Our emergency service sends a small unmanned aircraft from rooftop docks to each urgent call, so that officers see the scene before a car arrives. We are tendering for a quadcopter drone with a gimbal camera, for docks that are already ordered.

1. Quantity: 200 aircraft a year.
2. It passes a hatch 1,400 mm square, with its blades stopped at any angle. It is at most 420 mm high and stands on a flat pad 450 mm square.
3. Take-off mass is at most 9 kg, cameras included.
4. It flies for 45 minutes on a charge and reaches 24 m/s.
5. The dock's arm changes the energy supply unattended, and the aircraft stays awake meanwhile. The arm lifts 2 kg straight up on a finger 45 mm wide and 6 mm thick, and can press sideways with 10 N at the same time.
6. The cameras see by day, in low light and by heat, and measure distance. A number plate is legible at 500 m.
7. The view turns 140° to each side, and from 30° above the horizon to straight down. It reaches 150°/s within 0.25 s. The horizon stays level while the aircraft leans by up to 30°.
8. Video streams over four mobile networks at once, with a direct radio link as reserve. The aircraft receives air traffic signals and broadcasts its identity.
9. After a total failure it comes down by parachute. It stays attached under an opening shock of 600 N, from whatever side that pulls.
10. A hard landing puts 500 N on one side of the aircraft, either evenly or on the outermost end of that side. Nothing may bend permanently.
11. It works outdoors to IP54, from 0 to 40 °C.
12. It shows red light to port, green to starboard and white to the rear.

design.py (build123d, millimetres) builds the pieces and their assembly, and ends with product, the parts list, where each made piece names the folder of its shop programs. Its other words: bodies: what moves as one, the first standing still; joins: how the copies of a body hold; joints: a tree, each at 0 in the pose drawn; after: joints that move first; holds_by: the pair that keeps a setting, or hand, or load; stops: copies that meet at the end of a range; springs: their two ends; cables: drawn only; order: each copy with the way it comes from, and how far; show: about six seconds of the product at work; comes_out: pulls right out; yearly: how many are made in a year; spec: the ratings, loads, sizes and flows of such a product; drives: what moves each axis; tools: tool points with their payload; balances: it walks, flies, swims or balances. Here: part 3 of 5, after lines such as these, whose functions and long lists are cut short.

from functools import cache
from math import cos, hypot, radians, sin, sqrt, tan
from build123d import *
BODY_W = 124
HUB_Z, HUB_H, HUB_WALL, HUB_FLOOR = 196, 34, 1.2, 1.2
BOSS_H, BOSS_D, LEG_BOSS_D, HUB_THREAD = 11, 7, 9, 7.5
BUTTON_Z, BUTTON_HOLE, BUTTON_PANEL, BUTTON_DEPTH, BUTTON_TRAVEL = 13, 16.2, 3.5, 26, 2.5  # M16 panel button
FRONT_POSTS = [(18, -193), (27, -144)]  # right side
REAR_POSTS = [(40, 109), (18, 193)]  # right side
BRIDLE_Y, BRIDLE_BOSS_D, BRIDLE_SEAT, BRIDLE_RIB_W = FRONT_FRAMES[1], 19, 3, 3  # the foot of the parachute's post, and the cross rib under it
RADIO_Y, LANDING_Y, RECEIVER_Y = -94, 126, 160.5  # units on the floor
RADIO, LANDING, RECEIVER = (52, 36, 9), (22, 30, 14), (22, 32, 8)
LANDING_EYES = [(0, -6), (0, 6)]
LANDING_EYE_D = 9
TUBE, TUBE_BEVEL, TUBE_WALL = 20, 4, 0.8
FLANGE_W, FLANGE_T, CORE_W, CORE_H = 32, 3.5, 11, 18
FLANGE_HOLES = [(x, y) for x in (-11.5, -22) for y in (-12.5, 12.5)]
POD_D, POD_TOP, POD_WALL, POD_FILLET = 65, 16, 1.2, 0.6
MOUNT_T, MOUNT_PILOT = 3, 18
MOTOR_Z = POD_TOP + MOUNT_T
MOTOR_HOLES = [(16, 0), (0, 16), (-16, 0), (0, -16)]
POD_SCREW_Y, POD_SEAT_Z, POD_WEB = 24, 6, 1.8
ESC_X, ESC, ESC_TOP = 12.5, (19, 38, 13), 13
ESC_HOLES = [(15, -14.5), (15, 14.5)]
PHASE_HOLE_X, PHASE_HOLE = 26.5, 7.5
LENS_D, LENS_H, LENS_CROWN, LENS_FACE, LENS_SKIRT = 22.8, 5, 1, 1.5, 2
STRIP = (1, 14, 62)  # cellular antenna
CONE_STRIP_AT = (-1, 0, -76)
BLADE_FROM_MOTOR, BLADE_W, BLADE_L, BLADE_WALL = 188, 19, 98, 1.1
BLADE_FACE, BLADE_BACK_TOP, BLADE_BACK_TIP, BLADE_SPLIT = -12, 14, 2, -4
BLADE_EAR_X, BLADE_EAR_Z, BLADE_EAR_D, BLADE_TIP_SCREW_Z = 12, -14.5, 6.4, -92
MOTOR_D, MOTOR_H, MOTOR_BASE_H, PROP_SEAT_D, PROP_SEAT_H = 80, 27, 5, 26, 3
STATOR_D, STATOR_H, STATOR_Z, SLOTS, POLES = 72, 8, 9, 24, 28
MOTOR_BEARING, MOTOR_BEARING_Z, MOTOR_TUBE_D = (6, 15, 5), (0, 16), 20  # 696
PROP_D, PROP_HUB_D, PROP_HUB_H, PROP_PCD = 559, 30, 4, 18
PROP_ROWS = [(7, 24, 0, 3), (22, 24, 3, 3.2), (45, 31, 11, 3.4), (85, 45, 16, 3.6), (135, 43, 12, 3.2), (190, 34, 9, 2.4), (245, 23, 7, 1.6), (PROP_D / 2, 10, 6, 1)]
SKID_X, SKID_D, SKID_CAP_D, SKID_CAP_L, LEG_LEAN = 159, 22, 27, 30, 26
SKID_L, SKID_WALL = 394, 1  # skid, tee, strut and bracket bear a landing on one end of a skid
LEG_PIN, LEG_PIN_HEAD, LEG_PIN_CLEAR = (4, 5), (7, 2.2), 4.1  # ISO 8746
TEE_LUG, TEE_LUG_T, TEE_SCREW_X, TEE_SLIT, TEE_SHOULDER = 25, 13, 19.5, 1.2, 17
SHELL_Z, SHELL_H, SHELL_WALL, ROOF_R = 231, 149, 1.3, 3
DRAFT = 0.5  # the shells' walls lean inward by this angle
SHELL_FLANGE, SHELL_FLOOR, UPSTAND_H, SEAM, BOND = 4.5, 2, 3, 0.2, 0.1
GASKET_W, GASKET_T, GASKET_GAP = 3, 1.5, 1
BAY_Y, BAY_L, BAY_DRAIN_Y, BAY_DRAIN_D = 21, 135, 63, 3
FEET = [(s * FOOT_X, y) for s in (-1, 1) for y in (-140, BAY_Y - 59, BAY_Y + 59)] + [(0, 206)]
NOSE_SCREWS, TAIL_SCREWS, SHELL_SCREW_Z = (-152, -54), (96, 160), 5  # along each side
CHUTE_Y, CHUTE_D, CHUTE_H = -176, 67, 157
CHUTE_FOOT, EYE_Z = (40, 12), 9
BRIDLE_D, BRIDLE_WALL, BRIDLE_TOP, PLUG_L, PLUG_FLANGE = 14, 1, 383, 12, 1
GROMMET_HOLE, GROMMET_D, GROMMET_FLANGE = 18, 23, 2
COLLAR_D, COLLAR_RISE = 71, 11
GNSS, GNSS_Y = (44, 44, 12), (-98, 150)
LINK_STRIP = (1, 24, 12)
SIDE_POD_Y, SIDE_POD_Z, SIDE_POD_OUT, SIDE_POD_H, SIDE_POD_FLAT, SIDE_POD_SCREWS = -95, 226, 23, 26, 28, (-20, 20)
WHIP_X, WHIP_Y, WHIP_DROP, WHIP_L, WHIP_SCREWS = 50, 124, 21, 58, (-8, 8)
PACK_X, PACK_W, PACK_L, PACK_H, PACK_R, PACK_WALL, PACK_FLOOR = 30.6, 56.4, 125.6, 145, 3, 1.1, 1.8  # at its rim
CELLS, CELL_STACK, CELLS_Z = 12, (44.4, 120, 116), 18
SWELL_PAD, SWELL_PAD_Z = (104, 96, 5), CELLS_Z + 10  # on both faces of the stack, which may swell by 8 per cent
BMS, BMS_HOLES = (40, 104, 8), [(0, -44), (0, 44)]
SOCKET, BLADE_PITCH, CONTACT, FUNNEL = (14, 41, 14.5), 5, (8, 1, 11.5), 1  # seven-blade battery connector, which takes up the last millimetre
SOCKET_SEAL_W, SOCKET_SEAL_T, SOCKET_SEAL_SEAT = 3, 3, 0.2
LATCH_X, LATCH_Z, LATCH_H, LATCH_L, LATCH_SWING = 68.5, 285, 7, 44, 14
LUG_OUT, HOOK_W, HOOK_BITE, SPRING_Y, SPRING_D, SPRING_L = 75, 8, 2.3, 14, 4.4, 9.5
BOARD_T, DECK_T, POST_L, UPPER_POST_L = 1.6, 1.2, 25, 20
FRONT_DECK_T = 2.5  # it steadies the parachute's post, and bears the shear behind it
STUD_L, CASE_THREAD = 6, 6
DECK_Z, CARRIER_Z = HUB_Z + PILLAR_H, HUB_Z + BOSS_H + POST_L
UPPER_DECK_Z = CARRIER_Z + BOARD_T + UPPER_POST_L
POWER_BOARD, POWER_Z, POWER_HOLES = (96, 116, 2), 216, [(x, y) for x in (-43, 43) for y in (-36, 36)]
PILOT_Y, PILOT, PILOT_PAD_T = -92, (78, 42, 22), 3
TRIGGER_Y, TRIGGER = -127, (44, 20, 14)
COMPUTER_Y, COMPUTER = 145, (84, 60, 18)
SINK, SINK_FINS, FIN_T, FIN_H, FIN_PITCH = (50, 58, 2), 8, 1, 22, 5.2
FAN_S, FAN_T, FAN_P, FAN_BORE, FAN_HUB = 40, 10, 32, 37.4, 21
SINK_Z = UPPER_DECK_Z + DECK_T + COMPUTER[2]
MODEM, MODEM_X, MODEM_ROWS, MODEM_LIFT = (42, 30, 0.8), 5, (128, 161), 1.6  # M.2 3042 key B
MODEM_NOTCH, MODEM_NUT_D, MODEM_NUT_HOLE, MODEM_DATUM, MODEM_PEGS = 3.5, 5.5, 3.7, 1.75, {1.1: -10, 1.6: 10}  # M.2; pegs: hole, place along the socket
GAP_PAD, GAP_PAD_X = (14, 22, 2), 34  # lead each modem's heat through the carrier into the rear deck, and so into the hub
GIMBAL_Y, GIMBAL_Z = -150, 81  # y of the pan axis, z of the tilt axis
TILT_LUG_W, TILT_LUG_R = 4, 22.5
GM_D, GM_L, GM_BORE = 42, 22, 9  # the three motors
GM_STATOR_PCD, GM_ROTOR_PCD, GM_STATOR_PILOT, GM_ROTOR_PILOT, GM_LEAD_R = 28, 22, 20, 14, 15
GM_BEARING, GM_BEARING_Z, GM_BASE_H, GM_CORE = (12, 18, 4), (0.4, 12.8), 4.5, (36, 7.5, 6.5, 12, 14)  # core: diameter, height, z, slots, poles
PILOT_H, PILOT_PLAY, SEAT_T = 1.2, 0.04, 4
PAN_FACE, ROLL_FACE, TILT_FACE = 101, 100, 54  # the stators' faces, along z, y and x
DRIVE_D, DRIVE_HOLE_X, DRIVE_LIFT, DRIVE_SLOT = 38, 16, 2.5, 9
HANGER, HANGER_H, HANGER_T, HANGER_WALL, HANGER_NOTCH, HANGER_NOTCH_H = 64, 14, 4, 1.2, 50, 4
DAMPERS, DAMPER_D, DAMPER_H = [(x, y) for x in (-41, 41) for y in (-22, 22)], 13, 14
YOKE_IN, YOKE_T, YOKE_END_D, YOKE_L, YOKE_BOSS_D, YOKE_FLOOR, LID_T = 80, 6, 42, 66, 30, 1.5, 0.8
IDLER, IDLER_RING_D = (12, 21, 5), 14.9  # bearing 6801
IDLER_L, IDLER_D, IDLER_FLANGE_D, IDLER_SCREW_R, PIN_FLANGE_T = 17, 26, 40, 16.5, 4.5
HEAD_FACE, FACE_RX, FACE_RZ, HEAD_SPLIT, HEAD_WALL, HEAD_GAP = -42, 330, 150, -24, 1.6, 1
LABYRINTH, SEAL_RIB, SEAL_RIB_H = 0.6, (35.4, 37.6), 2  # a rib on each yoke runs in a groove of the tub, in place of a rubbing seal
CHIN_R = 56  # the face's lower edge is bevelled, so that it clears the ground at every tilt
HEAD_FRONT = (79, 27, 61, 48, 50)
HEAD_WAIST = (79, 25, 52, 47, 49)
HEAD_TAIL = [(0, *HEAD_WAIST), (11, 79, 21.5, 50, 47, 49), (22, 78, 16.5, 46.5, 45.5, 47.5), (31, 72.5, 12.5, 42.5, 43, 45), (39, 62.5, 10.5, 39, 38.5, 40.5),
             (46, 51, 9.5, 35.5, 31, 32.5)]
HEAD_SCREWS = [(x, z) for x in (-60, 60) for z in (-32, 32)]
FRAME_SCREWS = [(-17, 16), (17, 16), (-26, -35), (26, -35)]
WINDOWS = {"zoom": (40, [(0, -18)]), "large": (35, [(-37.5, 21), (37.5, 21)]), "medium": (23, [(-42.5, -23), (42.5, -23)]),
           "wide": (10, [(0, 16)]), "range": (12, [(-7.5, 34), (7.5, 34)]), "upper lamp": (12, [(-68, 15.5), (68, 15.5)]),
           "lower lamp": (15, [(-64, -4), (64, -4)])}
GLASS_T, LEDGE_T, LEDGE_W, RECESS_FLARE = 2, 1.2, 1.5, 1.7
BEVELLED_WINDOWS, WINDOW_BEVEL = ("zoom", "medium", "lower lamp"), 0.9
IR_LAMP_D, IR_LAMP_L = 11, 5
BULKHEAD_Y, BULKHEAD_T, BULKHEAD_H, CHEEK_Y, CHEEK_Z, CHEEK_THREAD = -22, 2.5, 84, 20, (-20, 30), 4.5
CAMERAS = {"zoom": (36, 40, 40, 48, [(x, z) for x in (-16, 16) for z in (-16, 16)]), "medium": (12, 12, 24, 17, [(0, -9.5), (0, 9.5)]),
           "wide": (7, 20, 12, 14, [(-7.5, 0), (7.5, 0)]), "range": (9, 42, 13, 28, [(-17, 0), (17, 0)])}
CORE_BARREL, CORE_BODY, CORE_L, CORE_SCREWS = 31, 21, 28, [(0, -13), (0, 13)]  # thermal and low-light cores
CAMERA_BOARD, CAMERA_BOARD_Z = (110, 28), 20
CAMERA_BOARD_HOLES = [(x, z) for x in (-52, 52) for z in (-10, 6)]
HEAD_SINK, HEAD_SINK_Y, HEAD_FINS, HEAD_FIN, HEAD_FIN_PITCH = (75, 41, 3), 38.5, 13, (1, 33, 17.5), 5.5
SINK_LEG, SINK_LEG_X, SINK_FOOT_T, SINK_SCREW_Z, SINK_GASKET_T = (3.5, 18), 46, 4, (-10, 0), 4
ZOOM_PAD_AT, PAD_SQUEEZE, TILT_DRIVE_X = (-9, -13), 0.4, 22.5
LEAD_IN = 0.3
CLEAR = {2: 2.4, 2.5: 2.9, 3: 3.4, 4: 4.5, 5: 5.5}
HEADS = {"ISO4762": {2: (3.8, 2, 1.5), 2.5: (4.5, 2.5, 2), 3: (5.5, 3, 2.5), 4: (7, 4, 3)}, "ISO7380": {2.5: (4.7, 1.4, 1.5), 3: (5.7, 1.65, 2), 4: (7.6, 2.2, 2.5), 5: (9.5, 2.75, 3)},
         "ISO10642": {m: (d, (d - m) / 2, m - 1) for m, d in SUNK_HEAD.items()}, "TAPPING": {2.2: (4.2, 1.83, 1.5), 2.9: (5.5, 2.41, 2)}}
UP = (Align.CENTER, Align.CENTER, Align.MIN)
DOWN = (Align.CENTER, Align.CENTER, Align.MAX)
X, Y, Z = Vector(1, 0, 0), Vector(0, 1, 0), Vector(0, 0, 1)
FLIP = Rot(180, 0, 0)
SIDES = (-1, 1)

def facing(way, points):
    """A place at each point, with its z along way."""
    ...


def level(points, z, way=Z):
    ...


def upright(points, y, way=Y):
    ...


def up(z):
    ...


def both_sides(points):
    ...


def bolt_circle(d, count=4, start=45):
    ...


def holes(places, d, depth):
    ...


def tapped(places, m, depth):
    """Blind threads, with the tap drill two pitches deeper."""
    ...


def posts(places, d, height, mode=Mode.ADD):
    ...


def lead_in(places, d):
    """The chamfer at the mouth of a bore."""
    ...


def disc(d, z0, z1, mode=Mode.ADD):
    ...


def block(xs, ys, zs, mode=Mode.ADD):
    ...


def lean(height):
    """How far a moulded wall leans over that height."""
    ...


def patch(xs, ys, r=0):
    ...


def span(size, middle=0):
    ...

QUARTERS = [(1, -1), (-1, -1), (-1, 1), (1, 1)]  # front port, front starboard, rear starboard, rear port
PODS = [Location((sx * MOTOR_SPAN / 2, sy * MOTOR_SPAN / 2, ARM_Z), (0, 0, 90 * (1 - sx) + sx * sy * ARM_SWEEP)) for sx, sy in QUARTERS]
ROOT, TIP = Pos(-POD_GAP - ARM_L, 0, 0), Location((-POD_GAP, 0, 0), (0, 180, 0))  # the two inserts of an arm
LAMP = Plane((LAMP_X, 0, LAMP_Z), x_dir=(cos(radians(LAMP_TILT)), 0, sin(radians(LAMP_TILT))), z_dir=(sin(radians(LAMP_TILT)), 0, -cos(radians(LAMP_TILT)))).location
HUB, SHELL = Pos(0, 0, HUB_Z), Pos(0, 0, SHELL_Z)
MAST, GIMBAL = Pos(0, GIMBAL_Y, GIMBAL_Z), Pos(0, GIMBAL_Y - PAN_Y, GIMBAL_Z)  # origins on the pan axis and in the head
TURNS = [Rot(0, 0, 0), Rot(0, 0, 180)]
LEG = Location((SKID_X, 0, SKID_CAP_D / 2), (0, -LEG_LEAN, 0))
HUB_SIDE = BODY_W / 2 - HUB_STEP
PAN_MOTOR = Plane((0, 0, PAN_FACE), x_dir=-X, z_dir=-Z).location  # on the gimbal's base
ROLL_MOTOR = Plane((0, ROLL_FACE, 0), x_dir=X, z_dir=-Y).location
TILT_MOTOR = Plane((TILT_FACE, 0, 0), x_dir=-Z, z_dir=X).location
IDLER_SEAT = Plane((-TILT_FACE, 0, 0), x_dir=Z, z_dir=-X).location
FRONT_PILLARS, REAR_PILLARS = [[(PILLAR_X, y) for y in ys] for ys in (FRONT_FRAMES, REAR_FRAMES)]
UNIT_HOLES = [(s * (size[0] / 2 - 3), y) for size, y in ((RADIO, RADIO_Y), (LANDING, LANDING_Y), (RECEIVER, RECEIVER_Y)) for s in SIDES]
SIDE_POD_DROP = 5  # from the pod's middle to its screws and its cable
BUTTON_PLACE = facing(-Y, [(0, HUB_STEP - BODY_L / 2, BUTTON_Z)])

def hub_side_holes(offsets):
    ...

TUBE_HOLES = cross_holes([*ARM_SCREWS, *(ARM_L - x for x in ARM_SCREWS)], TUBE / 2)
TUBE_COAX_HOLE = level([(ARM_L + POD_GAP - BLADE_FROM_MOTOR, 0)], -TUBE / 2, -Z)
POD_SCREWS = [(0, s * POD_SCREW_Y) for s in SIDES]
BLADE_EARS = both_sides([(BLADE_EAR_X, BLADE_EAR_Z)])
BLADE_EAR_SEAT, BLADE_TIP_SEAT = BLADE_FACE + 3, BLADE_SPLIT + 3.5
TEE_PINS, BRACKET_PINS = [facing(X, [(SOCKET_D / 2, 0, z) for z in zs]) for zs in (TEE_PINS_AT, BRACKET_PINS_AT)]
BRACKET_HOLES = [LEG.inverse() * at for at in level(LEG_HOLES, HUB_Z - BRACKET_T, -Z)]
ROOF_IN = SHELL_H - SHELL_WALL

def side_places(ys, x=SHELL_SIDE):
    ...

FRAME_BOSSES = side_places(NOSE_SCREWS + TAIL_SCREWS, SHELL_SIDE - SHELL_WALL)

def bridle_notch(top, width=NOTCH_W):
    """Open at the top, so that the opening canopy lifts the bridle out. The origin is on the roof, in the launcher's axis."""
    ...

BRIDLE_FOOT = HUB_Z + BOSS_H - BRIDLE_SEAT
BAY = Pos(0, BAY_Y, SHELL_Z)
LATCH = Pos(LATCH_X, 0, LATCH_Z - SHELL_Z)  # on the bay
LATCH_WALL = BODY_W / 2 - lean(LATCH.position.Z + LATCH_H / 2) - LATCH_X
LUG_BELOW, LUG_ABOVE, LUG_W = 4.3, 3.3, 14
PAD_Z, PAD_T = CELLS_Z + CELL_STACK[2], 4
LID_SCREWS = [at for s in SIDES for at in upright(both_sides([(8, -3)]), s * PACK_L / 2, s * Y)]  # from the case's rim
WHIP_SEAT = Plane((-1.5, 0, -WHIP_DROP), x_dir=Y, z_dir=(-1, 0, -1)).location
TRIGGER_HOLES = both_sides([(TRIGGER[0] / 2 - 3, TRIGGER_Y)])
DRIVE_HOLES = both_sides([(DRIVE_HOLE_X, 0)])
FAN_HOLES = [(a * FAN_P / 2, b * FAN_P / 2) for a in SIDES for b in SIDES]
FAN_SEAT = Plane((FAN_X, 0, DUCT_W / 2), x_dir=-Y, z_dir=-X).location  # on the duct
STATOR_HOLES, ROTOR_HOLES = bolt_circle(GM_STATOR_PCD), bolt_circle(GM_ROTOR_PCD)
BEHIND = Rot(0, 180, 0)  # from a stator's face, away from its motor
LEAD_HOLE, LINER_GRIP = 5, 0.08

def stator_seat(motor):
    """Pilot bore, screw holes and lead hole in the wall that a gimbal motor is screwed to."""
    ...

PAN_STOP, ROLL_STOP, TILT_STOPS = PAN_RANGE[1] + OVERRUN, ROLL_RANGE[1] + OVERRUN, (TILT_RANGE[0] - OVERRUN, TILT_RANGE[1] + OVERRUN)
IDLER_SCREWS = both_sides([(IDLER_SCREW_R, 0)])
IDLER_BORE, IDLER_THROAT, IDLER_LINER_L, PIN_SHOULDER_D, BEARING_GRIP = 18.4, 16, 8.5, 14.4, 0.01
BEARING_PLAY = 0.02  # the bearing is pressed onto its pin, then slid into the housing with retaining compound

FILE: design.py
@cache
def make_idler_housing():
    """Carries the idler bearing, and is of steel so that it balances the tilt motor. z = 0 is the frame's cheek."""
    with BuildPart() as housing:
        with BuildSketch(Plane.XZ):
            pilot, seat, bore = (GM_STATOR_PILOT - PILOT_PLAY) / 2, (IDLER[1] + BEARING_PLAY) / 2, IDLER_BORE / 2
            Polygon((IDLER_THROAT / 2, -PILOT_H), (pilot - 0.3, -PILOT_H), (pilot, 0.3 - PILOT_H), (pilot, 0), (IDLER_FLANGE_D / 2, 0), (IDLER_FLANGE_D / 2, SEAT_T), (IDLER_D / 2, SEAT_T),
                    (IDLER_D / 2, IDLER_L), (seat + 0.3, IDLER_L), (seat, IDLER_L - 0.3), (seat, IDLER_L - IDLER[2]), (bore, IDLER_L - IDLER[2]), (bore, SEAT_T), (IDLER_THROAT / 2, SEAT_T), align=None)
        revolve(axis=Axis.Z)
        holes(level(IDLER_SCREWS, SEAT_T), CLEAR[2.5], SEAT_T)
    return housing.part


@cache
def make_idler_pin():
    """Offers the yoke the same face as the tilt motor's rotor."""
    with BuildPart() as pin:
        with BuildSketch(Plane.XZ):
            journal, tip, back, recess = (IDLER[0] + BEARING_GRIP) / 2, IDLER_L - IDLER[2], GM_L - PIN_FLANGE_T, GM_ROTOR_PILOT / 2
            Polygon((GM_BORE / 2, tip), (journal - 0.3, tip), (journal, tip + 0.3), (journal, IDLER_L), (PIN_SHOULDER_D / 2, IDLER_L), (PIN_SHOULDER_D / 2, back), (YOKE_BOSS_D / 2, back),
                    (YOKE_BOSS_D / 2, GM_L), (recess + 0.3, GM_L), (recess, GM_L - 0.3), (recess, GM_L - PILOT_H - 0.3), (GM_BORE / 2, GM_L - PILOT_H - 0.3), align=None)
        revolve(axis=Axis.Z)
        holes(level(ROTOR_HOLES, GM_L), 2.5, PIN_FLANGE_T)
    return pin.part


# ---------------------------------------------------------------- camera head

def head_section(y, half, side, corner_x, corner_z, crown, inset=0):
    with BuildSketch(Plane.XZ.offset(-y)) as section:
        with BuildLine():
            for s in SIDES:
                Polyline((s * corner_x, corner_z), (s * half, side), (s * half, -side), (s * corner_x, -corner_z))
                ThreePointArc((-corner_x, s * corner_z), (0, s * crown), (corner_x, s * corner_z))
        make_face()
        fillet(section.vertices(), 8)
        if inset:
            offset(amount=-inset)
    return section.sketch


def face_y(x, z):
    return HEAD_FACE + x**2 / (2 * FACE_RX) + z**2 / (2 * FACE_RZ)


def glass_y(window):
    """A window's front lies just under the lowest point of the domed face round it."""
    d, places = WINDOWS[window]
    return round(max(face_y(places[0][0] + u, places[0][1] + v) for u, v in bolt_circle(d, 24)) + 0.5, 1)


def ledge_y(window):
    return glass_y(window) + GLASS_T + LEDGE_T


@cache
def dome(inset=0):
    """All that lies behind the face, which curves more tightly up and down than across."""
    reach = HEAD_FRONT[-1] + 5
    with BuildPart() as behind:
        for x in (-90, 0, 90):
            with BuildSketch(Plane.YZ.offset(x)):
                with BuildLine():
                    low, middle, high = [(face_y(x, z) + inset, z) for z in (-reach, 0, reach)]
                    Spline(low, middle, high)
                    Polyline(high, (0, reach), (0, -reach), low)
                make_face()
        loft()
    return behind.part


def recesses(back=0):
    """The cones round the two large windows, or the room that their walls take."""
    d, places = WINDOWS["large"]
    with Locations(*upright(places, glass_y("large") + back, -Y)):
        Cone(d / 2 + 0.4, d / 2 + 0.4 + 10 * RECESS_FLARE, 10, align=UP, mode=Mode.SUBTRACT)


BEZEL_RIM, TUB_RIM = HEAD_SPLIT - HEAD_GAP / 2, HEAD_SPLIT + HEAD_GAP / 2


def chin(inset=0):
    """What would sweep too near the ground as the head looks down."""
    with BuildPart() as bevel:
        with BuildSketch(Plane.YZ):
            add(patch((HEAD_FACE - 1, BEZEL_RIM), (-GIMBAL_Z, 0)))
            Circle(CHIN_R - inset, mode=Mode.SUBTRACT)
        extrude(amount=YOKE_IN, both=True)
    return bevel.part


@cache
def make_head_bezel():
    with BuildPart() as room:
        extrude(head_section(HEAD_SPLIT + 3, *HEAD_FRONT, HEAD_WALL + 1.5), 30, dir=-Y)
        add(dome(HEAD_WALL), mode=Mode.INTERSECT)
        add(chin(HEAD_WALL), mode=Mode.SUBTRACT)
        recesses(HEAD_WALL * 1.15)
        for window, (d, places) in WINDOWS.items():
            holes(upright(places, ledge_y(window) + (3 if "lamp" in window else 0)), d + 3.2, 20)
        holes(upright(HEAD_SCREWS, HEAD_SPLIT), 7, 20)
        holes(upright(FRAME_SCREWS, BULKHEAD_Y), 6.6, 20)
    with BuildPart() as bezel:
        extrude(head_section(BEZEL_RIM, *HEAD_FRONT), 30, dir=-Y)
        add(dome(), mode=Mode.INTERSECT)
        fillet(bezel.faces().filter_by(GeomType.PLANE, reverse=True).sort_by(SortBy.AREA)[-1].edges(), 2.5)
        add(chin(), mode=Mode.SUBTRACT)
        extrude(head_section(HEAD_SPLIT + 2, *HEAD_FRONT, HEAD_WALL + 0.25), 4, dir=-Y)  # lip inside the tub
        add(room.part, mode=Mode.SUBTRACT)
        posts(upright(HEAD_SCREWS, HEAD_SPLIT), 8.6, 3, Mode.SUBTRACT)
        recesses()
        for window, (d, places) in WINDOWS.items():
            holes(upright(places, glass_y(window) + GLASS_T), d + 0.3, 20)
            holes(upright(places, ledge_y(window) + 0.1), (IR_LAMP_D - 2) if "lamp" in window else d - 2 * LEDGE_W, 20)
            if "lamp" in window:
                posts(upright(places, ledge_y(window)), IR_LAMP_D + 0.2, 12, Mode.SUBTRACT)
            if window in BEVELLED_WINDOWS:
                with Locations(*upright(places, glass_y(window) + 0.3, -Y)):
                    Cone(d / 2, d / 2 + WINDOW_BEVEL, WINDOW_BEVEL, align=UP, mode=Mode.SUBTRACT)
                posts(upright(places, glass_y(window) + 0.3 - WINDOW_BEVEL, -Y), d + 2 * WINDOW_BEVEL, 12, Mode.SUBTRACT)
        holes(upright(HEAD_SCREWS, HEAD_SPLIT) + upright(FRAME_SCREWS, BULKHEAD_Y), 3.5, 6)
    return bezel.part


@cache
def make_head_gasket():
    with BuildPart() as gasket:  # squeezed to the gap
        with BuildSketch():
            add(Plane.XZ.to_local_coords(head_section(0, *HEAD_FRONT)))
            add(Plane.XZ.to_local_coords(head_section(0, *HEAD_FRONT, HEAD_WALL + 0.1)), mode=Mode.SUBTRACT)
        extrude(amount=GASKET_T)
    return gasket.part


@cache
def tub_skin(inset=0):
    flare_end, waist = HEAD_SPLIT + 3 - 0.5 * inset, HEAD_SPLIT + 7.5 - 0.9 * inset
    with BuildPart() as skin:
        loft([head_section(y, *row, inset) for y, row in ((TUB_RIM, HEAD_FRONT), (flare_end, HEAD_FRONT), (waist, HEAD_WAIST), (HEAD_TAIL[0][0], HEAD_WAIST))], ruled=True)
        loft([head_section(y - inset * k / (len(HEAD_TAIL) - 1), *row, inset * (1 - 0.1 * k)) for k, (y, *row) in enumerate(HEAD_TAIL)])
    return skin.part


TUB_SEAT_Y, TUB_BACK = HEAD_SPLIT + 4, HEAD_TAIL[-1][0]
FIN_ROOM = (HEAD_FIN_PITCH * (HEAD_FINS - 1) + HEAD_FIN[0] + 2, HEAD_FIN[1] + 2)


def yoke_seat(rim, x0, x1):
    """The room that a yoke's rib and lug sweep in the tub's side, with a rim round it."""
    low, high = (-stop for stop in reversed(TILT_STOPS))
    reach = TILT_LUG_R + LABYRINTH + rim
    with BuildPart() as seat:
        with BuildSketch(Plane.YZ.offset(x0)):
            Circle(SEAL_RIB[1] / 2 + LABYRINTH + rim)
            with BuildLine():
                arc = CenterArc((0, 0), reach, low, high - low)
                Polyline(arc @ 1, (0, 0), arc @ 0)
            make_face()
            with Locations(Rot(0, 0, low), Rot(0, 0, high)):
                Rectangle(reach, TILT_LUG_W + 4 * rim, align=(Align.MIN, Align.CENTER))
            Circle(reach - 0.01, mode=Mode.INTERSECT)
            if not rim:
                Circle(SEAL_RIB[0] / 2 - LABYRINTH, mode=Mode.SUBTRACT)
        extrude(amount=x1 - x0)
    return seat.part


@cache
def make_head_tub():
    floor = YOKE_IN - SEAL_RIB_H - LABYRINTH
    with BuildPart() as room:
        add(tub_skin(HEAD_WALL))
        posts(upright(HEAD_SCREWS, HEAD_SPLIT), 8, 80, Mode.SUBTRACT)
    with BuildPart() as tub:
        add(tub_skin())
        add(room.part, mode=Mode.SUBTRACT)
        posts(upright(HEAD_SCREWS, HEAD_SPLIT), 7, 2)
        holes(upright(HEAD_SCREWS, TUB_SEAT_Y), CLEAR[2.5], 5)
        posts(upright(HEAD_SCREWS, TUB_SEAT_Y), 5.2, 80, Mode.SUBTRACT)
        for s in SIDES:
            add(yoke_seat(1.2, s * (floor - 0.9), s * (YOKE_IN - LABYRINTH)))
            add(yoke_seat(0, s * floor, s * YOKE_IN), mode=Mode.SUBTRACT)
            holes(facing(s * X, [(s * YOKE_IN, 0, 0)]), YOKE_BOSS_D + 2 * LABYRINTH, 5)
        with BuildSketch(Plane.XZ.offset(-TUB_BACK)):  # the sink's fins stand out here
            RectangleRounded(*FIN_ROOM, 1)
        extrude(amount=HEAD_WALL, mode=Mode.SUBTRACT)
    return tub.part


TILT_DRIVE = Plane((TILT_DRIVE_X, HEAD_SINK_Y - DRIVE_LIFT, 0), x_dir=X, z_dir=-Y).location
TILT_DRIVE_HOLES = [TILT_DRIVE * Pos(x, y) for x, y in DRIVE_HOLES]
SINK_SCREWS = both_sides([(TILT_FACE - SEAT_T / 2, z) for z in SINK_SCREW_Z])
HEAD_SINK_BACK, ZOOM_BACK = HEAD_SINK_Y + HEAD_SINK[2], BULKHEAD_Y + BULKHEAD_T + CAMERAS["zoom"][3]
ZOOM_PAD_Y = ZOOM_BACK + GAP_PAD[2] - PAD_SQUEEZE


@cache
def make_head_sink():
    """Stands on the frame's cheeks and bears on the zoom camera. It carries the tilt drive, so that the head is wired before the tub goes on.."""
    legs = span(SINK_LEG[1], sum(SINK_SCREW_Z) / 2)
    w, h, t = HEAD_SINK
    with BuildPart() as sink:
        with BuildSketch(Plane.XZ.offset(-HEAD_SINK_Y)) as base:
            edge = SINK_LEG_X + SINK_LEG[0]
            right = [(w / 2, -h / 2), (edge, legs[0]), (edge, legs[1]), (w / 2, h / 2)]
            Polygon(*right, *[(-x, z) for x, z in reversed(right)], align=None)
        extrude(amount=-t)
        for s in SIDES:
            block((s * SINK_LEG_X, s * edge), (CHEEK_Y, HEAD_SINK_Y), legs)
            block((s * edge, s * TILT_FACE), (CHEEK_Y, CHEEK_Y + SINK_FOOT_T), legs)
        with GridLocations(HEAD_FIN_PITCH, 0, HEAD_FINS, 1):
            block(span(HEAD_FIN[0]), (HEAD_SINK_BACK, HEAD_SINK_BACK + HEAD_FIN[2]), span(HEAD_FIN[1]))
        block(span(GAP_PAD[1], ZOOM_PAD_AT[0]), (ZOOM_PAD_Y, HEAD_SINK_Y), span(GAP_PAD[0], ZOOM_PAD_AT[1]))
        posts([at * up(-DRIVE_LIFT) for at in TILT_DRIVE_HOLES], 5.5, DRIVE_LIFT)
        holes(TILT_DRIVE_HOLES, 2.5, DRIVE_LIFT + t)
        holes(upright(SINK_SCREWS, CHEEK_Y + SINK_FOOT_T), CLEAR[2], SINK_FOOT_T)
    return sink.part


@cache
def make_sink_gasket():
    with BuildPart() as gasket:
        with BuildSketch():
            RectangleRounded(*HEAD_SINK[:2], 3)
            RectangleRounded(*FIN_ROOM, 1, mode=Mode.SUBTRACT)
        extrude(amount=SINK_GASKET_T)
    return gasket.part


def camera_places(kind):
    """Where each camera's middle lies; one rangefinder serves both of its windows."""
    places = WINDOWS[kind][1]
    return [(0, places[0][1])] if kind == "range" else places


CAMERA_SCREWS = [(x + u, z + v) for kind in CAMERAS for x, z in camera_places(kind) for u, v in CAMERAS[kind][4]]
CORE_SCREW_PLACES = [(x + u, z + v) for x, z in WINDOWS["large"][1] for u, v in CORE_SCREWS]
BULKHEAD_BACK = BULKHEAD_Y + BULKHEAD_T
CHEEK_HOLES = upright([(x, CAMERA_BOARD_Z + z) for x, z in CAMERA_BOARD_HOLES], CHEEK_Y)


@cache
def make_optical_frame():
    """A bulkhead for the cameras between two cheeks on the tilt axis."""
    with BuildPart() as frame:
        with BuildSketch(Plane.XZ.offset(-BULKHEAD_Y)) as bulkhead:
            Rectangle(2 * TILT_FACE, BULKHEAD_H)
            chamfer(bulkhead.vertices(), 9)
            for kind, (barrel, *_) in CAMERAS.items():
                with Locations(*WINDOWS[kind][1]):
                    Circle(barrel / 2 + 0.1, mode=Mode.SUBTRACT)
            with Locations(*WINDOWS["large"][1]):
                RectangleRounded(CORE_BODY + 0.3, CORE_BODY + 0.3, 3.2, mode=Mode.SUBTRACT)
            with Locations(*both_sides([(27.5, -13)])):  # for lightness
                SlotOverall(32, 11, rotation=90, mode=Mode.SUBTRACT)
        extrude(amount=-BULKHEAD_T)
        for s in SIDES:
            block((s * (TILT_FACE - SEAT_T), s * TILT_FACE), (BULKHEAD_BACK, CHEEK_Y), CHEEK_Z)
        holes(upright(CAMERA_SCREWS + CORE_SCREW_PLACES, BULKHEAD_BACK), CLEAR[2], BULKHEAD_T)
        holes(upright(FRAME_SCREWS, BULKHEAD_BACK), CLEAR[2.5], BULKHEAD_T)
        stator_seat(TILT_MOTOR)
        holes([IDLER_SEAT], GM_STATOR_PILOT, SEAT_T)
        lead_in([IDLER_SEAT], GM_STATOR_PILOT)
        holes([IDLER_SEAT * Pos(x, y) for x, y in IDLER_SCREWS], 2.5, SEAT_T)
        holes([IDLER_SEAT * Pos(x, y) for x, y in STATOR_HOLES], LEAD_HOLE, SEAT_T)  # a driver reaches the motor's screws through these
        tapped(CHEEK_HOLES + upright(SINK_SCREWS, CHEEK_Y), 2, CHEEK_THREAD)
    return frame.part


# ---------------------------------------------------------------- bought parts

@cache
def make_screw(standard, m, length):
    d, h, key = HEADS[standard][m]
    tip = 0.8 * m if standard == "TAPPING" else 0.12 * m
    top = 0 if standard == "ISO10642" else h
    with BuildPart() as screw:
        with BuildSketch(Plane.XZ):
            with BuildLine():
                if standard == "ISO10642":
                    rim = [(m / 2, -h), (d / 2, 0)]
                elif standard == "ISO4762":
                    rim = [(m / 2, 0), (d / 2, 0), (d / 2, 0.9 * h), (0.45 * d, h)]
                else:
                    rim = [(m / 2, 0), (d / 2, 0), (d / 2, (0.15 if standard == "ISO7380" else 0.45) * h)]
                Polyline((0, top), (0, -length), (max(m / 2 - tip, 0.1 * m), -length), (m / 2, tip - length), *rim)
                if standard in ("ISO7380", "TAPPING"):
                    rim.append(RadiusArc(rim[-1], (key * 0.65, h), -0.6 * d) @ 1)
                Line(rim[-1], (0, top))
            make_face()
        revolve(axis=Axis.Z)
        with BuildSketch(Plane.XY.offset(top)):
            RegularPolygon(key / 2, 6, major_radius=False)
        extrude(amount=-0.55 * h, mode=Mode.SUBTRACT)
    return screw.part


@cache
def make_ring(bore, d, z0, z1):
    with BuildPart() as ring:
        disc(d, z0, z1)
        disc(bore, z0, z1, Mode.SUBTRACT)
    return ring.part


@cache
def make_bush(hole, length, flange=0):
    """A nylon bush that keeps cables off the edge of a hole; it goes in toward -z."""
    with BuildPart() as bush:
        disc(hole, -length, 0)
        if flange:
            disc(hole + 2 * flange, 0, 0.6)
        disc(hole - 1, -length, 1, Mode.SUBTRACT)
    return bush.part


@cache
def make_dowel(d, length):
    with BuildPart() as dowel:
        disc(d, 0, length)
        chamfer(dowel.edges().filter_by(GeomType.CIRCLE), d / 10)
    return dowel.part


@cache
def make_grooved_pin(d, length):
    """The ridges beside its three grooves bite into the outer lug."""
    with BuildPart() as pin:
        add(make_dowel(d, length))
        with PolarLocations(d / 2, 3):
            Box(0.6, 0.3, length / 4, align=UP, mode=Mode.SUBTRACT)
    return pin.part


@cache
def make_leg_pin():
    """A grooved pin with a round head, which bears at z = 0."""
    (d, length), (head, height) = LEG_PIN, LEG_PIN_HEAD
    with BuildPart() as pin:
        with BuildSketch(Plane.XZ):
            with BuildLine():
                Polyline((0, height), (0, -length), (0.4 * d, -length), (d / 2, 0.1 * d - length), (d / 2, 0), (head / 2, 0))
                TangentArc((0, height), (head / 2, 0), tangent=(1, 0))
            make_face()
        revolve(axis=Axis.Z)
        with PolarLocations(d / 2, 3):
            Box(0.6, 0.3, length, align=DOWN, mode=Mode.SUBTRACT)
    return pin.part


@cache
def make_standoff(length):
    with BuildPart() as standoff:
        with BuildSketch():
            RegularPolygon(5.5 / 2, 6, major_radius=False)
        extrude(amount=length)
        disc(3, -STUD_L, 0)
        disc(3, length - STUD_L - 1, length, Mode.SUBTRACT)
    return standoff.part


def wound_core(bore, d, height, z, slots):
    """A laminated core with a coil on each tooth."""
    yoke, coil_w = max(0.33 * d, bore / 2 + 1.5), 1.8 * d / slots
    with BuildPart() as core:
        with BuildSketch(Plane.XY.offset(z)):
            Circle(d / 2)
            Circle(d / 2 - 1, mode=Mode.SUBTRACT)
            with PolarLocations(d / 2, slots, start_angle=180 / slots):
                Rectangle(4, 1.5, mode=Mode.SUBTRACT)
            with PolarLocations(0, slots):
                Rectangle(d / 2 - 0.5, coil_w / 2, align=(Align.MIN, Align.CENTER))
            Circle(yoke)
            Circle(bore / 2, mode=Mode.SUBTRACT)
        extrude(amount=height)
        with PolarLocations(0, slots):
            block((yoke + 0.3, d / 2 - 1.5), span(coil_w), (z - 1.5, z + height + 1.5))
    return core.part


def magnets(d, height, z, poles):
    with PolarLocations(0, poles):
        block((d / 2 + 0.4, d / 2 + 2.2), span(2.5 * d / poles), (z, z + height))


@cache
def make_motor_base():
    with BuildPart() as base:
        disc(MOTOR_D, 0, MOTOR_BASE_H)
        chamfer(base.edges().filter_by(GeomType.CIRCLE), 0.8)
        with BuildSketch():  # cooling windows between four spokes
            Circle(MOTOR_D / 2 - 4)
            Circle(MOTOR_HOLES[0][0] + 5, mode=Mode.SUBTRACT)
            with PolarLocations(0, 2, 45, 180):
                Rectangle(MOTOR_D, 9, mode=Mode.SUBTRACT)
        extrude(amount=MOTOR_BASE_H, mode=Mode.SUBTRACT)
        disc(MOTOR_TUBE_D, 0, MOTOR_BEARING_Z[1] + MOTOR_BEARING[2])
        disc(MOUNT_PILOT - PILOT_PLAY, -1.5, 0)
        disc(MOTOR_BEARING[1], -1.5, MOTOR_H, Mode.SUBTRACT)
        holes(level(MOTOR_HOLES, MOTOR_BASE_H), 3, MOTOR_BASE_H)
    return base.part


@cache
def make_motor_stator():
    return wound_core(MOTOR_TUBE_D, STATOR_D, STATOR_H, STATOR_Z, SLOTS)


PROP_HOLES = bolt_circle(PROP_PCD)
PROP_Z = MOTOR_H + PROP_SEAT_H


@cache
def make_motor_bell():
    r, low, lid = MOTOR_D / 2 - 0.3, MOTOR_BASE_H + 0.6, MOTOR_H - 4
    with BuildPart() as bell:
        with BuildSketch(Plane.XZ):
            shaft, inner = MOTOR_BEARING[0] / 2, STATOR_D / 2 + 2.1
            Polygon((0, -1.2), (shaft + 1, -1.2), (shaft + 1, 0), (shaft, 0), (shaft, lid - 2), (shaft + 1, lid - 2), (shaft + 1, lid), (inner, lid), (inner, low), (r - 0.6, low),
                    (r - 0.6, STATOR_Z - 1), (r, STATOR_Z - 1), (r, 18), (r - 0.8, 18), (r - 0.8, 19.5), (r, 19.5), (r, MOTOR_H - 1.5), (r - 1.5, MOTOR_H),
                    (PROP_SEAT_D / 2, MOTOR_H), (PROP_SEAT_D / 2, PROP_Z), (2, PROP_Z), (2, PROP_Z + PROP_HUB_H), (0, PROP_Z + PROP_HUB_H), align=None)
        revolve(axis=Axis.Z)
        magnets(STATOR_D, STATOR_H, STATOR_Z, POLES)
        with BuildSketch(Plane.XY.offset(lid)):  # the spokes fan air through the windings
            Circle(r - 4)
            Circle(PROP_SEAT_D / 2 + 5, mode=Mode.SUBTRACT)
            with PolarLocations(0, 4, 0, 180):
                Rectangle(MOTOR_D, 6, mode=Mode.SUBTRACT)
        extrude(amount=4, mode=Mode.SUBTRACT)
        holes(level(PROP_HOLES, PROP_Z), 3, PROP_Z - lid)
    return bell.part


@cache
def make_propeller(hand):
    """hand: 1 turns anticlockwise from above, -1 clockwise."""
    with BuildPart() as blade:
        for radius, chord, pitch, t in PROP_ROWS:
            along = Vector(0, hand * cos(radians(pitch)), sin(radians(pitch)))
            with BuildSketch(Plane((radius, 0, PROP_HUB_H / 2 - 0.25 * PROP_ROWS[0][3]), x_dir=along, z_dir=hand * X)):
                with BuildLine():
                    for crest in (0.75, -0.25):
                        Spline((chord / 2, 0), (0.3 * chord, 0.8 * crest * t), (0, crest * t), (-chord / 2, 0))
                make_face()
        loft()
    with BuildPart() as propeller:
        disc(PROP_HUB_D, 0, PROP_HUB_H)
        with PolarLocations(0, 2):
            add(blade.part)
        holes(level(PROP_HOLES, PROP_HUB_H), 3.1, PROP_HUB_H)
        disc(4.05, 0, PROP_HUB_H, Mode.SUBTRACT)
    return propeller.part


@cache
def make_case(size, screws=(), from_top=(), corner=2):
    """An electronic unit that stands on z = 0, with M3 threads in its underside or its top."""
    with BuildPart() as case:
        with BuildSketch():
            RectangleRounded(*size[:2], corner)
        extrude(amount=size[2])
        chamfer(case.edges().group_by(Axis.Z)[-1], 0.6)
        if screws:
            holes(level(screws, 0, -Z) + level(from_top, size[2]), 3, CASE_THREAD)
    return case.part


@cache
def make_speed_controller():
    with BuildPart() as controller:
        with Locations((ESC_X, 0, ESC_TOP - ESC[2])):
            add(make_case(ESC, corner=6))
        holes(level(ESC_HOLES, ESC_TOP), CLEAR[2.5], ESC[2])
        holes(level(ESC_HOLES, ESC_TOP - 2), 5.2, ESC[2])
    return controller.part


@cache
def make_strip(size):
    with BuildPart() as strip:
        Box(*size, align=UP)
    return strip.part


@cache
def make_whip():
    with BuildPart() as whip:
        disc(5, -5, 0)
        Cone(3, 1.2, 9, align=UP)
        disc(1.4, 0, WHIP_L)
    return whip.part


@cache
def make_skid_cap():
    with BuildPart() as cap:
        disc(SKID_CAP_D, 3 - SKID_CAP_L, 3)
        fillet(cap.edges().group_by(Axis.Z)[-1], 2)
        disc(SKID_D - 0.4, 3 - SKID_CAP_L, 0, Mode.SUBTRACT)
    return cap.part


@cache
def make_cell_stack():
    """Pouch cells side by side, taped into one block."""
    w, l, h = CELL_STACK
    with BuildPart() as stack:
        block(span(w), span(l - 4), (0, h))
        with GridLocations(w / CELLS, 0, CELLS, 1):
            Box(w / CELLS - 0.6, l, h, align=UP)
    return stack.part


BLADES_Y = [(k - 3) * BLADE_PITCH for k in range(7)]
BMS_BOSS_H = 13


@cache
def make_battery_manager():
    """In the pack's coordinates; its receptacle fills the opening in the floor."""
    with BuildPart() as manager:
        with Locations((0, 0, PACK_FLOOR)):
            add(make_case(BMS))
        block(span(SOCKET[0]), span(SOCKET[1]), (0, BMS_BOSS_H))
        for y in BLADES_Y:
            block(span(CONTACT[0] + 1), span(CONTACT[1] + 0.08, y), (0, CONTACT[2]), Mode.SUBTRACT)
            extrude(patch(span(CONTACT[0] + 1 + 2 * FUNNEL), span(CONTACT[1] + 2 * FUNNEL, y)), 3 * FUNNEL, dir=Z, taper=20, mode=Mode.SUBTRACT)
        holes(level(BMS_HOLES, PACK_FLOOR, -Z), 2.5, CASE_THREAD)
    return manager.part


@cache
def make_battery_socket():
    with BuildPart() as socket:
        Box(*SOCKET, align=UP)
        for y in BLADES_Y:
            block(span(CONTACT[0]), span(CONTACT[1], y), (SOCKET[2], SOCKET[2] + CONTACT[2]))
        chamfer(socket.edges().group_by(Axis.Z)[-1].filter_by(Axis.Y), 1.5)
        chamfer(socket.edges().group_by(Axis.Z)[-1].filter_by(Axis.X), LEAD_IN)
    return socket.part


CHUTE_EARS = both_sides([(FRONT_POSTS[1][0], FRONT_POSTS[1][1] - CHUTE_Y)])


@cache
def make_parachute_launcher():
    with BuildPart() as launcher:
        with BuildSketch():
            Circle(CHUTE_FOOT[0] / 2)
            for x, y in CHUTE_EARS:
                SlotCenterPoint((x / 2, y / 2), (x, y), 9)
            with Locations(*CHUTE_EARS):
                Circle(CLEAR[3] / 2, mode=Mode.SUBTRACT)
        extrude(amount=2)
        disc(CHUTE_FOOT[0], 0, CHUTE_FOOT[1])
        disc(CHUTE_D, CHUTE_FOOT[1], CHUTE_H)
        disc(CHUTE_D - 2, CHUTE_FOOT[1] + 14, CHUTE_H, Mode.SUBTRACT)
        add(Pos(0, 0, SHELL_Z + SHELL_H - DECK_Z - FRONT_DECK_T) * bridle_notch(COLLAR_RISE), mode=Mode.SUBTRACT)
    return launcher.part


@cache
def make_grommet():
    """z = 0 is the roof, which its flanges grip."""
    with BuildPart() as grommet:
        disc(GROMMET_D, 0, GROMMET_FLANGE)
        disc(GROMMET_D, -SHELL_WALL - GROMMET_FLANGE, -SHELL_WALL)
        fillet(grommet.edges().filter_by(GeomType.CIRCLE), 0.4 * GROMMET_FLANGE)
        disc(GROMMET_HOLE, -SHELL_WALL, 0)
        disc(BRIDLE_D, -SHELL_WALL - GROMMET_FLANGE, GROMMET_FLANGE, Mode.SUBTRACT)
    return grommet.part


@cache
def make_canopy():
    with BuildPart() as canopy:
        disc(CHUTE_D - 2, CHUTE_FOOT[1] + 14, CHUTE_H - 1)
        fillet(canopy.edges().group_by(Axis.Z)[-1], 8)
    return canopy.part


@cache
def make_eye_screw():
    with BuildPart() as eye:
        disc(5, -8, 0)
        disc(10, 0, 3)
        with Locations(Location((0, 0, EYE_Z), (90, 0, 0))):
            Torus(6, 2)
    return eye.part


@cache
def make_flight_controller():
    with BuildPart() as controller:
        add(make_case((*PILOT[:2], PILOT[2] / 2), corner=4))
        add(make_case((PILOT[1] - 4, PILOT[1] - 4, PILOT[2])))
    return controller.part


def unit_screws(size):
    return tuple(both_sides([(size[0] / 2 - 3, 0)]))


@cache
def make_landing_sensor():
    with BuildPart() as sensor:
        add(make_case(LANDING, unit_screws(LANDING)))
        posts(level(LANDING_EYES, 0, -Z), LANDING_EYE_D - 0.4, HUB_FLOOR)
    return sensor.part


MODEM_TOP = MODEM_LIFT + MODEM[2]
MODEM_AERIALS = [(MODEM_X + MODEM[0] - 3, s * 8) for s in SIDES]


@cache
def make_modem_socket():
    with BuildPart() as socket:  # M.2 key B
        block((MODEM_X - 3.5, MODEM_X + 3.5), span(22), (0, 3.4))
        block((MODEM_X - 0.1, MODEM_X + 3.5), span(20), (MODEM_LIFT, MODEM_TOP + 0.3), Mode.SUBTRACT)
        for d, y in MODEM_PEGS.items():
            posts(level([(MODEM_X + MODEM_DATUM, y)], 0, -Z), d - 0.1, 0.8)
    return socket.part


@cache
def make_modem():
    end = MODEM_X + MODEM[0]
    with BuildPart() as modem:
        block((MODEM_X, end), span(19.8), (MODEM_LIFT, MODEM_TOP))
        block((MODEM_X + 4, end), span(MODEM[1]), (MODEM_LIFT, MODEM_TOP))
        block((MODEM_X + 6, end - 6), span(MODEM[1] - 1), (MODEM_TOP, MODEM_TOP + 1.5))
        posts(level(MODEM_AERIALS, MODEM_TOP), 2, 1.5)
        holes(level([(end, 0)], MODEM_TOP), MODEM_NOTCH, MODEM[2])
    return modem.part


@cache
def make_modem_nut():
    with BuildPart() as nut:  # its shoulder centres the card by its notch
        disc(MODEM_NUT_D, 0, MODEM_LIFT)
        disc(MODEM_NOTCH - 0.2, MODEM_LIFT, MODEM_TOP - 0.2)
        disc(MODEM_NUT_HOLE - 0.1, -BOARD_T, 0)
        disc(2, -BOARD_T, MODEM_TOP, Mode.SUBTRACT)
    return nut.part


@cache
def make_modem_screw():
    with BuildPart() as screw:
        disc(MODEM_NUT_D, 0, 0.8)
        chamfer(screw.edges().group_by(Axis.Z)[-1], 0.3)
        disc(2, -3, 0)
        with BuildSketch(Plane.XY.offset(0.8)):
            RegularPolygon(0.65, 6, major_radius=False)
        extrude(amount=-0.7, mode=Mode.SUBTRACT)
    return screw.part


@cache
def make_fan_frame():
    with BuildPart() as frame:
        with BuildSketch():
            RectangleRounded(FAN_S, FAN_S, 3.4)
            Circle(FAN_BORE / 2, mode=Mode.SUBTRACT)
            with Locations(*FAN_HOLES):
                Circle(1.75, mode=Mode.SUBTRACT)
        extrude(amount=FAN_T)
        disc(FAN_HUB, 0, 2)
        with PolarLocations(0, 3, -90):
            block((0, FAN_BORE / 2 + 0.5), span(3.8), (0, 2))
    return frame.part


@cache
def make_fan_rotor():
    low, high = 2.4, FAN_T - 0.5
    with BuildPart() as rotor:
        disc(FAN_HUB, low, high)
        with PolarLocations(0, 7):
            with Locations(Location((FAN_HUB / 2 + 3, 0, (low + high) / 2), (40, 0, 0))):
                Box(8.6, 9, 0.8)
    return rotor.part


@cache
def make_button_body():
    with BuildPart() as body:
        disc(18, 0, 2)
        chamfer(body.edges().group_by(Axis.Z)[-1], 0.8)
        disc(16, -15, 0)
        disc(14, -BUTTON_DEPTH, 0)
        with GridLocations(4, 0, 3, 1):
            block(span(0.5), span(2.8), (-BUTTON_DEPTH - 7, -BUTTON_DEPTH))
        disc(12.2, -0.5 - BUTTON_TRAVEL - 0.1, 2, Mode.SUBTRACT)
    return body.part


@cache
def make_button():
    with BuildPart() as button:
        disc(12, -0.5, 2.3)
        fillet(button.edges().group_by(Axis.Z)[-1], 0.25)
    return button.part


@cache
def make_button_nut():
    with BuildPart() as nut:
        with BuildSketch(Plane.XY.offset(-BUTTON_PANEL)):
            RegularPolygon(9, 6, major_radius=False, rotation=30)
            Circle(8, mode=Mode.SUBTRACT)
        extrude(amount=-3)
    return nut.part


@cache
def make_damper():
    """z = 0 is its top; the stud points up."""
    with BuildPart() as damper:
        with BuildSketch(Plane.XZ):
            with BuildLine():
                ThreePointArc((4.5, -1.5), (DAMPER_D / 2, -DAMPER_H / 2), (4.5, 1.5 - DAMPER_H))
                Polyline((4.5, 1.5 - DAMPER_H), (4.5, -DAMPER_H), (0, -DAMPER_H), (0, HANGER_T - 0.5), (1.5, HANGER_T - 0.5), (1.5, 0), (4.5, 0), (4.5, -1.5))
            make_face()
        revolve(axis=Axis.Z)
        disc(3, -DAMPER_H, CASE_THREAD - DAMPER_H, Mode.SUBTRACT)
    return damper.part

GM_TUBE_D, GM_LID = GM_BEARING[1] + 2, GM_L - 5


@cache
def make_gimbal_motor_base():
    with BuildPart() as base:
        disc(GM_D, 0, GM_BASE_H)
        disc(GM_STATOR_PILOT - PILOT_PLAY, -PILOT_H, 0)
        disc(GM_TUBE_D, 0, GM_BEARING_Z[1] + GM_BEARING[2])
        disc(GM_BEARING[1], -PILOT_H, GM_L, Mode.SUBTRACT)
        holes(level(STATOR_HOLES, GM_BASE_H), 2.5, GM_BASE_H)
    return base.part


@cache
def make_gimbal_motor_stator():
    return wound_core(GM_TUBE_D, *GM_CORE[:4])


@cache
def make_gimbal_motor_bell():
    d, height, z, _, poles = GM_CORE
    with BuildPart() as bell:
        disc(GM_D, GM_BASE_H + 0.5, GM_L)
        chamfer(bell.edges().group_by(Axis.Z)[-1], 0.6)
        disc(d + 4.2, 0, GM_LID, Mode.SUBTRACT)
        magnets(d, height, z, poles)
        disc(GM_BEARING[0], GM_BEARING_Z[0], GM_LID)
        disc(GM_BORE, 0, GM_L, Mode.SUBTRACT)
        disc(GM_ROTOR_PILOT, GM_L - PILOT_H - 0.3, GM_L, Mode.SUBTRACT)
        holes(level(ROTOR_HOLES, GM_L), 2.5, GM_L - GM_LID)
    return bell.part


@cache
def make_window(kind):
    with BuildPart() as window:
        disc(WINDOWS[kind][0], -GLASS_T, 0)
    return window.part


@cache
def make_infrared_lamp():
    with BuildPart() as lamp:
        disc(IR_LAMP_D, -IR_LAMP_L, 0)
        with Locations((0, 0, -2)):  # reflector
            Cone(1.5, IR_LAMP_D / 2 - 1.5, 2, align=UP, mode=Mode.SUBTRACT)
    return lamp.part


def lens_barrel(places, d, reach):
    """A barrel toward -y, with its front element sunk behind the rim."""
    posts(upright(places, 0, -Y), d, reach)
    holes(upright(places, -reach, -Y), d - 2.4, 1.2)


@cache
def make_camera(kind):
    """y = 0 is the face that lies against the back of the bulkhead."""
    barrel, w, h, length, screws = CAMERAS[kind]
    with BuildPart() as camera:
        with BuildSketch(Plane.XZ):
            RectangleRounded(w, h, 1.5)
        extrude(amount=-length)
        lens_barrel([(x, 0) for x, _ in WINDOWS[kind][1]] if kind == "range" else [(0, 0)], barrel, BULKHEAD_BACK - ledge_y(kind) - 0.5)
        holes(upright(screws, 0, -Y), 2, 4)
    return camera.part


@cache
def make_camera_core():
    """y = 0 is the face that lies against the front of the bulkhead."""
    with BuildPart() as core:
        with BuildSketch(Plane.XZ):
            RectangleRounded(CORE_BODY, CORE_BODY, 3.2)
        extrude(amount=-CORE_L)
        lens_barrel([(0, 0)], CORE_BARREL, BULKHEAD_Y - ledge_y("large") - 0.5)
        holes(upright(CORE_SCREWS, 0), 2, 4)
    return core.part


# ---------------------------------------------------------------- where every copy lies

def on(frames, places):
    """Each place in each frame, frame by frame."""
    return [frame * place for frame in listed(frames) for place in listed(places)]


def listed(places):
    return places if isinstance(places, list) else [places]


HANDS = [sx * sy for sx, sy in QUARTERS]  # diagonal rotors turn the same way
TUBES = on(PODS, ROOT)
MOTORS = on(PODS, up(MOTOR_Z))
ROTORS = [Pos(motor.position) for motor in MOTORS]
BLADES = [pod * Location((-BLADE_FROM_MOTOR, 0, 0), (0, 0, 180 * (hand > 0))) for pod, hand in zip(PODS, HANDS)]
LEGS = on(TURNS, LEG)
SKIDS = on(LEGS, Rot(90, 0, 0))
BAY_SIDES = on(BAY, TURNS)
PACKS = on(BAY_SIDES, Pos(PACK_X, 0, SHELL_FLOOR))
LATCHES = on(BAY_SIDES, LATCH)
SIDE_PODS = on(on(Pos(0, SIDE_POD_Y, SIDE_POD_Z), TURNS), Pos(HUB_SIDE, 0))
WHIP_MOUNTS = on(on(Pos(0, WHIP_Y, HUB_Z), TURNS), Pos(WHIP_X, 0))
FLOOR_Z, ROOF_Z = HUB_Z + HUB_FLOOR, SHELL_Z + ROOF_IN
DECK_TOP, REAR_DECK_TOP, COMPUTER_Z = DECK_Z + FRONT_DECK_T, DECK_Z + DECK_T, UPPER_DECK_Z + DECK_T  # the first is the front deck's
POWER, CARRIER, DUCT = Pos(0, BAY_Y, POWER_Z), up(CARRIER_Z), Pos(0, COMPUTER_Y, SINK_Z + SINK[2])
BUTTON, FAN = HUB * BUTTON_PLACE[0], DUCT * FAN_SEAT
DOCK_STRIP_Y, DOCK_STRIP_Z = -84, 314
DOCK_STRIP = (SHELL_WALL + lean(DOCK_STRIP_Z - SHELL_Z) + LINK_STRIP[0] / 2 - BODY_W / 2, DOCK_STRIP_Y, DOCK_STRIP_Z)
GIMBAL_MOTORS = [MAST * PAN_MOTOR, *on(GIMBAL, [ROLL_MOTOR, TILT_MOTOR])]
DRIVES = on(GIMBAL_MOTORS[:2], up(-SEAT_T - DRIVE_LIFT) * BEHIND) + [GIMBAL * TILT_DRIVE]
YOKES = [GIMBAL * Plane((s * YOKE_IN, 0, 0), x_dir=Y, z_dir=s * X).location for s in (1, -1)]
IDLER_AT = GIMBAL * IDLER_SEAT
CAMERA_BOARD_AT = GIMBAL * Plane((0, CHEEK_Y, CAMERA_BOARD_Z), x_dir=X, z_dir=Y).location
LAMP_WINDOWS = ("upper lamp", "lower lamp")


def windows(kind, y=None):
    return on(GIMBAL, upright(WINDOWS[kind][1], y or glass_y(kind), -Y))


def cameras(kind, y=BULKHEAD_BACK):
    return [GIMBAL * Pos(x, y, z) for x, z in camera_places(kind)]


AT = {
    # Airframe
    "Hub": [HUB],
    "Arm tube": TUBES,
    "Arm insert": on(PODS, [ROOT, TIP]),
    "Arm screw": on(TUBES, TUBE_HOLES),
    "Root screw": on(TUBES, level(FLANGE_HOLES, FLANGE_T - TUBE / 2)),
    "Motor mount": PODS,
    "Mount screw": on(on(PODS, TIP), level(FLANGE_HOLES, FLANGE_T - TUBE / 2)),
    "Speed controller": PODS,
    "Controller screw": on(PODS, level(ESC_HOLES, ESC_TOP - 2, -Z)),
    "Pod shell": PODS,
    "Pod screw": on(PODS, level(POD_SCREWS, POD_SEAT_Z, -Z)),
    "Light board": on(PODS, LAMP * up(-LENS_H - BOARD_T)),
    "Red lens": on(PODS[0], LAMP),
    "Green lens": on(PODS[1], LAMP),
    "Clear lens": on(PODS[2:], LAMP),
    "Cone antenna": on(PODS, Pos(CONE_STRIP_AT)),
    "Blade front": BLADES,
    "Blade back": BLADES,
    "Blade antenna": on(BLADES, Location((0, BLADE_FACE + BLADE_WALL + STRIP[0] / 2, BLADE_TIP_SCREW_Z + 8), (0, 0, 90))),
    "Blade screw": on(BLADES, upright(BLADE_EARS, BLADE_EAR_SEAT, -Y)),
    "Blade tip screw": on(BLADES, upright([(0, BLADE_TIP_SCREW_Z)], BLADE_TIP_SEAT)),
    "Coax bush": on(TUBES, TUBE_COAX_HOLE) + on(HUB, hub_side_holes([0])) + level(both_sides([(WHIP_X, WHIP_Y)]), FLOOR_Z),
    "Phase bush": on(PODS, Pos(PHASE_HOLE_X, 0, MOTOR_Z)),
    # Rotors
    "Motor base": MOTORS,
    "Motor stator": MOTORS,
    "Motor bearing": on(MOTORS, [up(z) for z in MOTOR_BEARING_Z]),
    "Motor bell": ROTORS,
    "Motor screw": on(PODS, level(MOTOR_HOLES, POD_TOP, -Z)),
    "Propeller CW": on(ROTORS[::2], up(PROP_Z)),
    "Propeller CCW": on(ROTORS[1::2], up(PROP_Z)),
    "Propeller screw": on(ROTORS, level(PROP_HOLES, PROP_Z + PROP_HUB_H)),
    # Landing gear
    "Leg bracket": LEGS,
    "Leg screw": on(LEGS, BRACKET_HOLES),
    "Strut": LEGS,
    "Leg pin": on(LEGS, TEE_PINS + BRACKET_PINS),
    "Skid tee": LEGS,
    "Tee screw": on(LEGS, level([(TEE_SCREW_X, 0)], TEE_LUG_T / 2)),
    "Skid": SKIDS,
    "Skid cap": on(SKIDS, [up(SKID_L / 2), FLIP * up(SKID_L / 2)]),
    # Body
    "Body gasket": [up(HUB_Z + HUB_H)],
    "Body frame": [SHELL],
    "Nose shell": [SHELL],
    "Tail shell": [SHELL],
    "Battery bay": [BAY],
    "Lap seal": on(BAY_SIDES, Pos(0, -BAY_Y)),
    "Socket seal": on(PACKS, up(-SOCKET_SEAL_SEAT)),
    "Shell insert": level(FEET, FLOOR_Z, -Z) + on(SHELL, FRAME_BOSSES),
    "Foot screw": level(FEET, HUB_Z, -Z),
    "Shell screw": on(SHELL, side_places(NOSE_SCREWS + TAIL_SCREWS)),
    "Parachute cap": [Pos(0, CHUTE_Y, SHELL_Z + SHELL_H)],
    "Parachute launcher": [Pos(0, CHUTE_Y, DECK_TOP)],
    "Canopy": [Pos(0, CHUTE_Y, DECK_TOP)],
    "Launcher screw": level(both_sides(FRONT_POSTS[1:2]), DECK_TOP + 2),
    "Bridle post": [Pos(0, BRIDLE_Y, BRIDLE_FOOT + PLUG_FLANGE)],
    "Post plug": [Pos(0, BRIDLE_Y, BRIDLE_TOP) * FLIP],
    "Post foot": [Pos(0, BRIDLE_Y, BRIDLE_FOOT)],
    "Post screw": level([(0, BRIDLE_Y)], HUB_Z, -Z),
    "Post grommet": [Pos(0, BRIDLE_Y, SHELL_Z + SHELL_H)],
    "Bridle eye": [Pos(0, BRIDLE_Y, BRIDLE_TOP)],
    "Button body": [BUTTON],
    "Button": [BUTTON],
    "Button nut": [BUTTON],
    "Side pod": SIDE_PODS,
    "Side pod screw": on(SIDE_PODS, facing(-X, [(-HUB_WALL, y, -SIDE_POD_DROP) for y in SIDE_POD_SCREWS])),
    "Link antenna": on(SIDE_PODS, Pos(SIDE_POD_OUT - BLADE_WALL - LINK_STRIP[0] / 2, 0, -SIDE_POD_DROP - LINK_STRIP[2] / 2)),
    "Dock antenna": [Location(DOCK_STRIP, (0, DRAFT, 0))],
    "Whip mount": WHIP_MOUNTS,
    "Whip mount screw": on(WHIP_MOUNTS, level([(0, y) for y in WHIP_SCREWS], HUB_FLOOR)),
    "Whip antenna": on(WHIP_MOUNTS, WHIP_SEAT),
    "Satellite receiver": [Pos(0, y, ROOF_Z - GNSS[2]) for y in GNSS_Y],
    # Supply
    "Power board": [POWER],
    "Power board screw": on(POWER, level(POWER_HOLES, 0, -Z)),
    "Battery socket": on(on(POWER, TURNS), Pos(PACK_X, 0, POWER_BOARD[2])),
    "Battery latch": LATCHES,
    "Latch pin": on(LATCHES, up(LATCH_H + LUG_ABOVE) * FLIP),
    "Latch spring": on(LATCHES, facing(X, [(LATCH_WALL, SPRING_Y, LATCH_H / 2)])),
    "Pack case": PACKS,
    "Battery manager": PACKS,
    "Manager screw": on(PACKS, level(BMS_HOLES, 0, -Z)),
    "Cell tray": on(PACKS, up(CELLS_Z)),
    "Cell stack": on(PACKS, up(CELLS_Z)),
    "Swell pad": on(PACKS, [Plane.YZ.offset(x).location * Pos(0, SWELL_PAD_Z + SWELL_PAD[1] / 2) for x in (-CELL_STACK[0] / 2 - SWELL_PAD[2], CELL_STACK[0] / 2)]),
    "Cell pad": on(PACKS, up(PAD_Z)),
    "Pack lid": on(PACKS, up(PACK_H)),
    "Lid seal": on(PACKS, up(PACK_H)),
    "Pack lid screw": on(on(PACKS, up(PACK_H)), LID_SCREWS),
    # Electronics
    "Link radio": [Pos(0, RADIO_Y, FLOOR_Z)],
    "Landing sensor": [Pos(0, LANDING_Y, FLOOR_Z)],
    "Traffic receiver": [Pos(0, RECEIVER_Y, FLOOR_Z)],
    "Unit screw": level(UNIT_HOLES, HUB_Z, -Z),
    "Front standoff": level(both_sides(FRONT_POSTS), HUB_Z + BOSS_H),
    "Standoff": level(both_sides(REAR_POSTS), HUB_Z + BOSS_H),
    "Upper standoff": level(both_sides(REAR_POSTS), CARRIER_Z + BOARD_T),
    "Front deck": [up(DECK_Z)],
    "Rear deck": [up(DECK_Z)],
    "Front deck screw": level(both_sides(FRONT_POSTS[:1] + FRONT_PILLARS), DECK_TOP),
    "Deck screw": level(both_sides(REAR_PILLARS), REAR_DECK_TOP) + level(both_sides(REAR_POSTS), COMPUTER_Z),
    "Parachute trigger": [Pos(0, TRIGGER_Y, DECK_TOP)],
    "Trigger screw": level(TRIGGER_HOLES, DECK_Z, -Z),
    "Controller pad": [Pos(0, PILOT_Y, DECK_TOP)],
    "Flight controller": [Pos(0, PILOT_Y, DECK_TOP + PILOT_PAD_T)],
    "Modem carrier": [CARRIER],
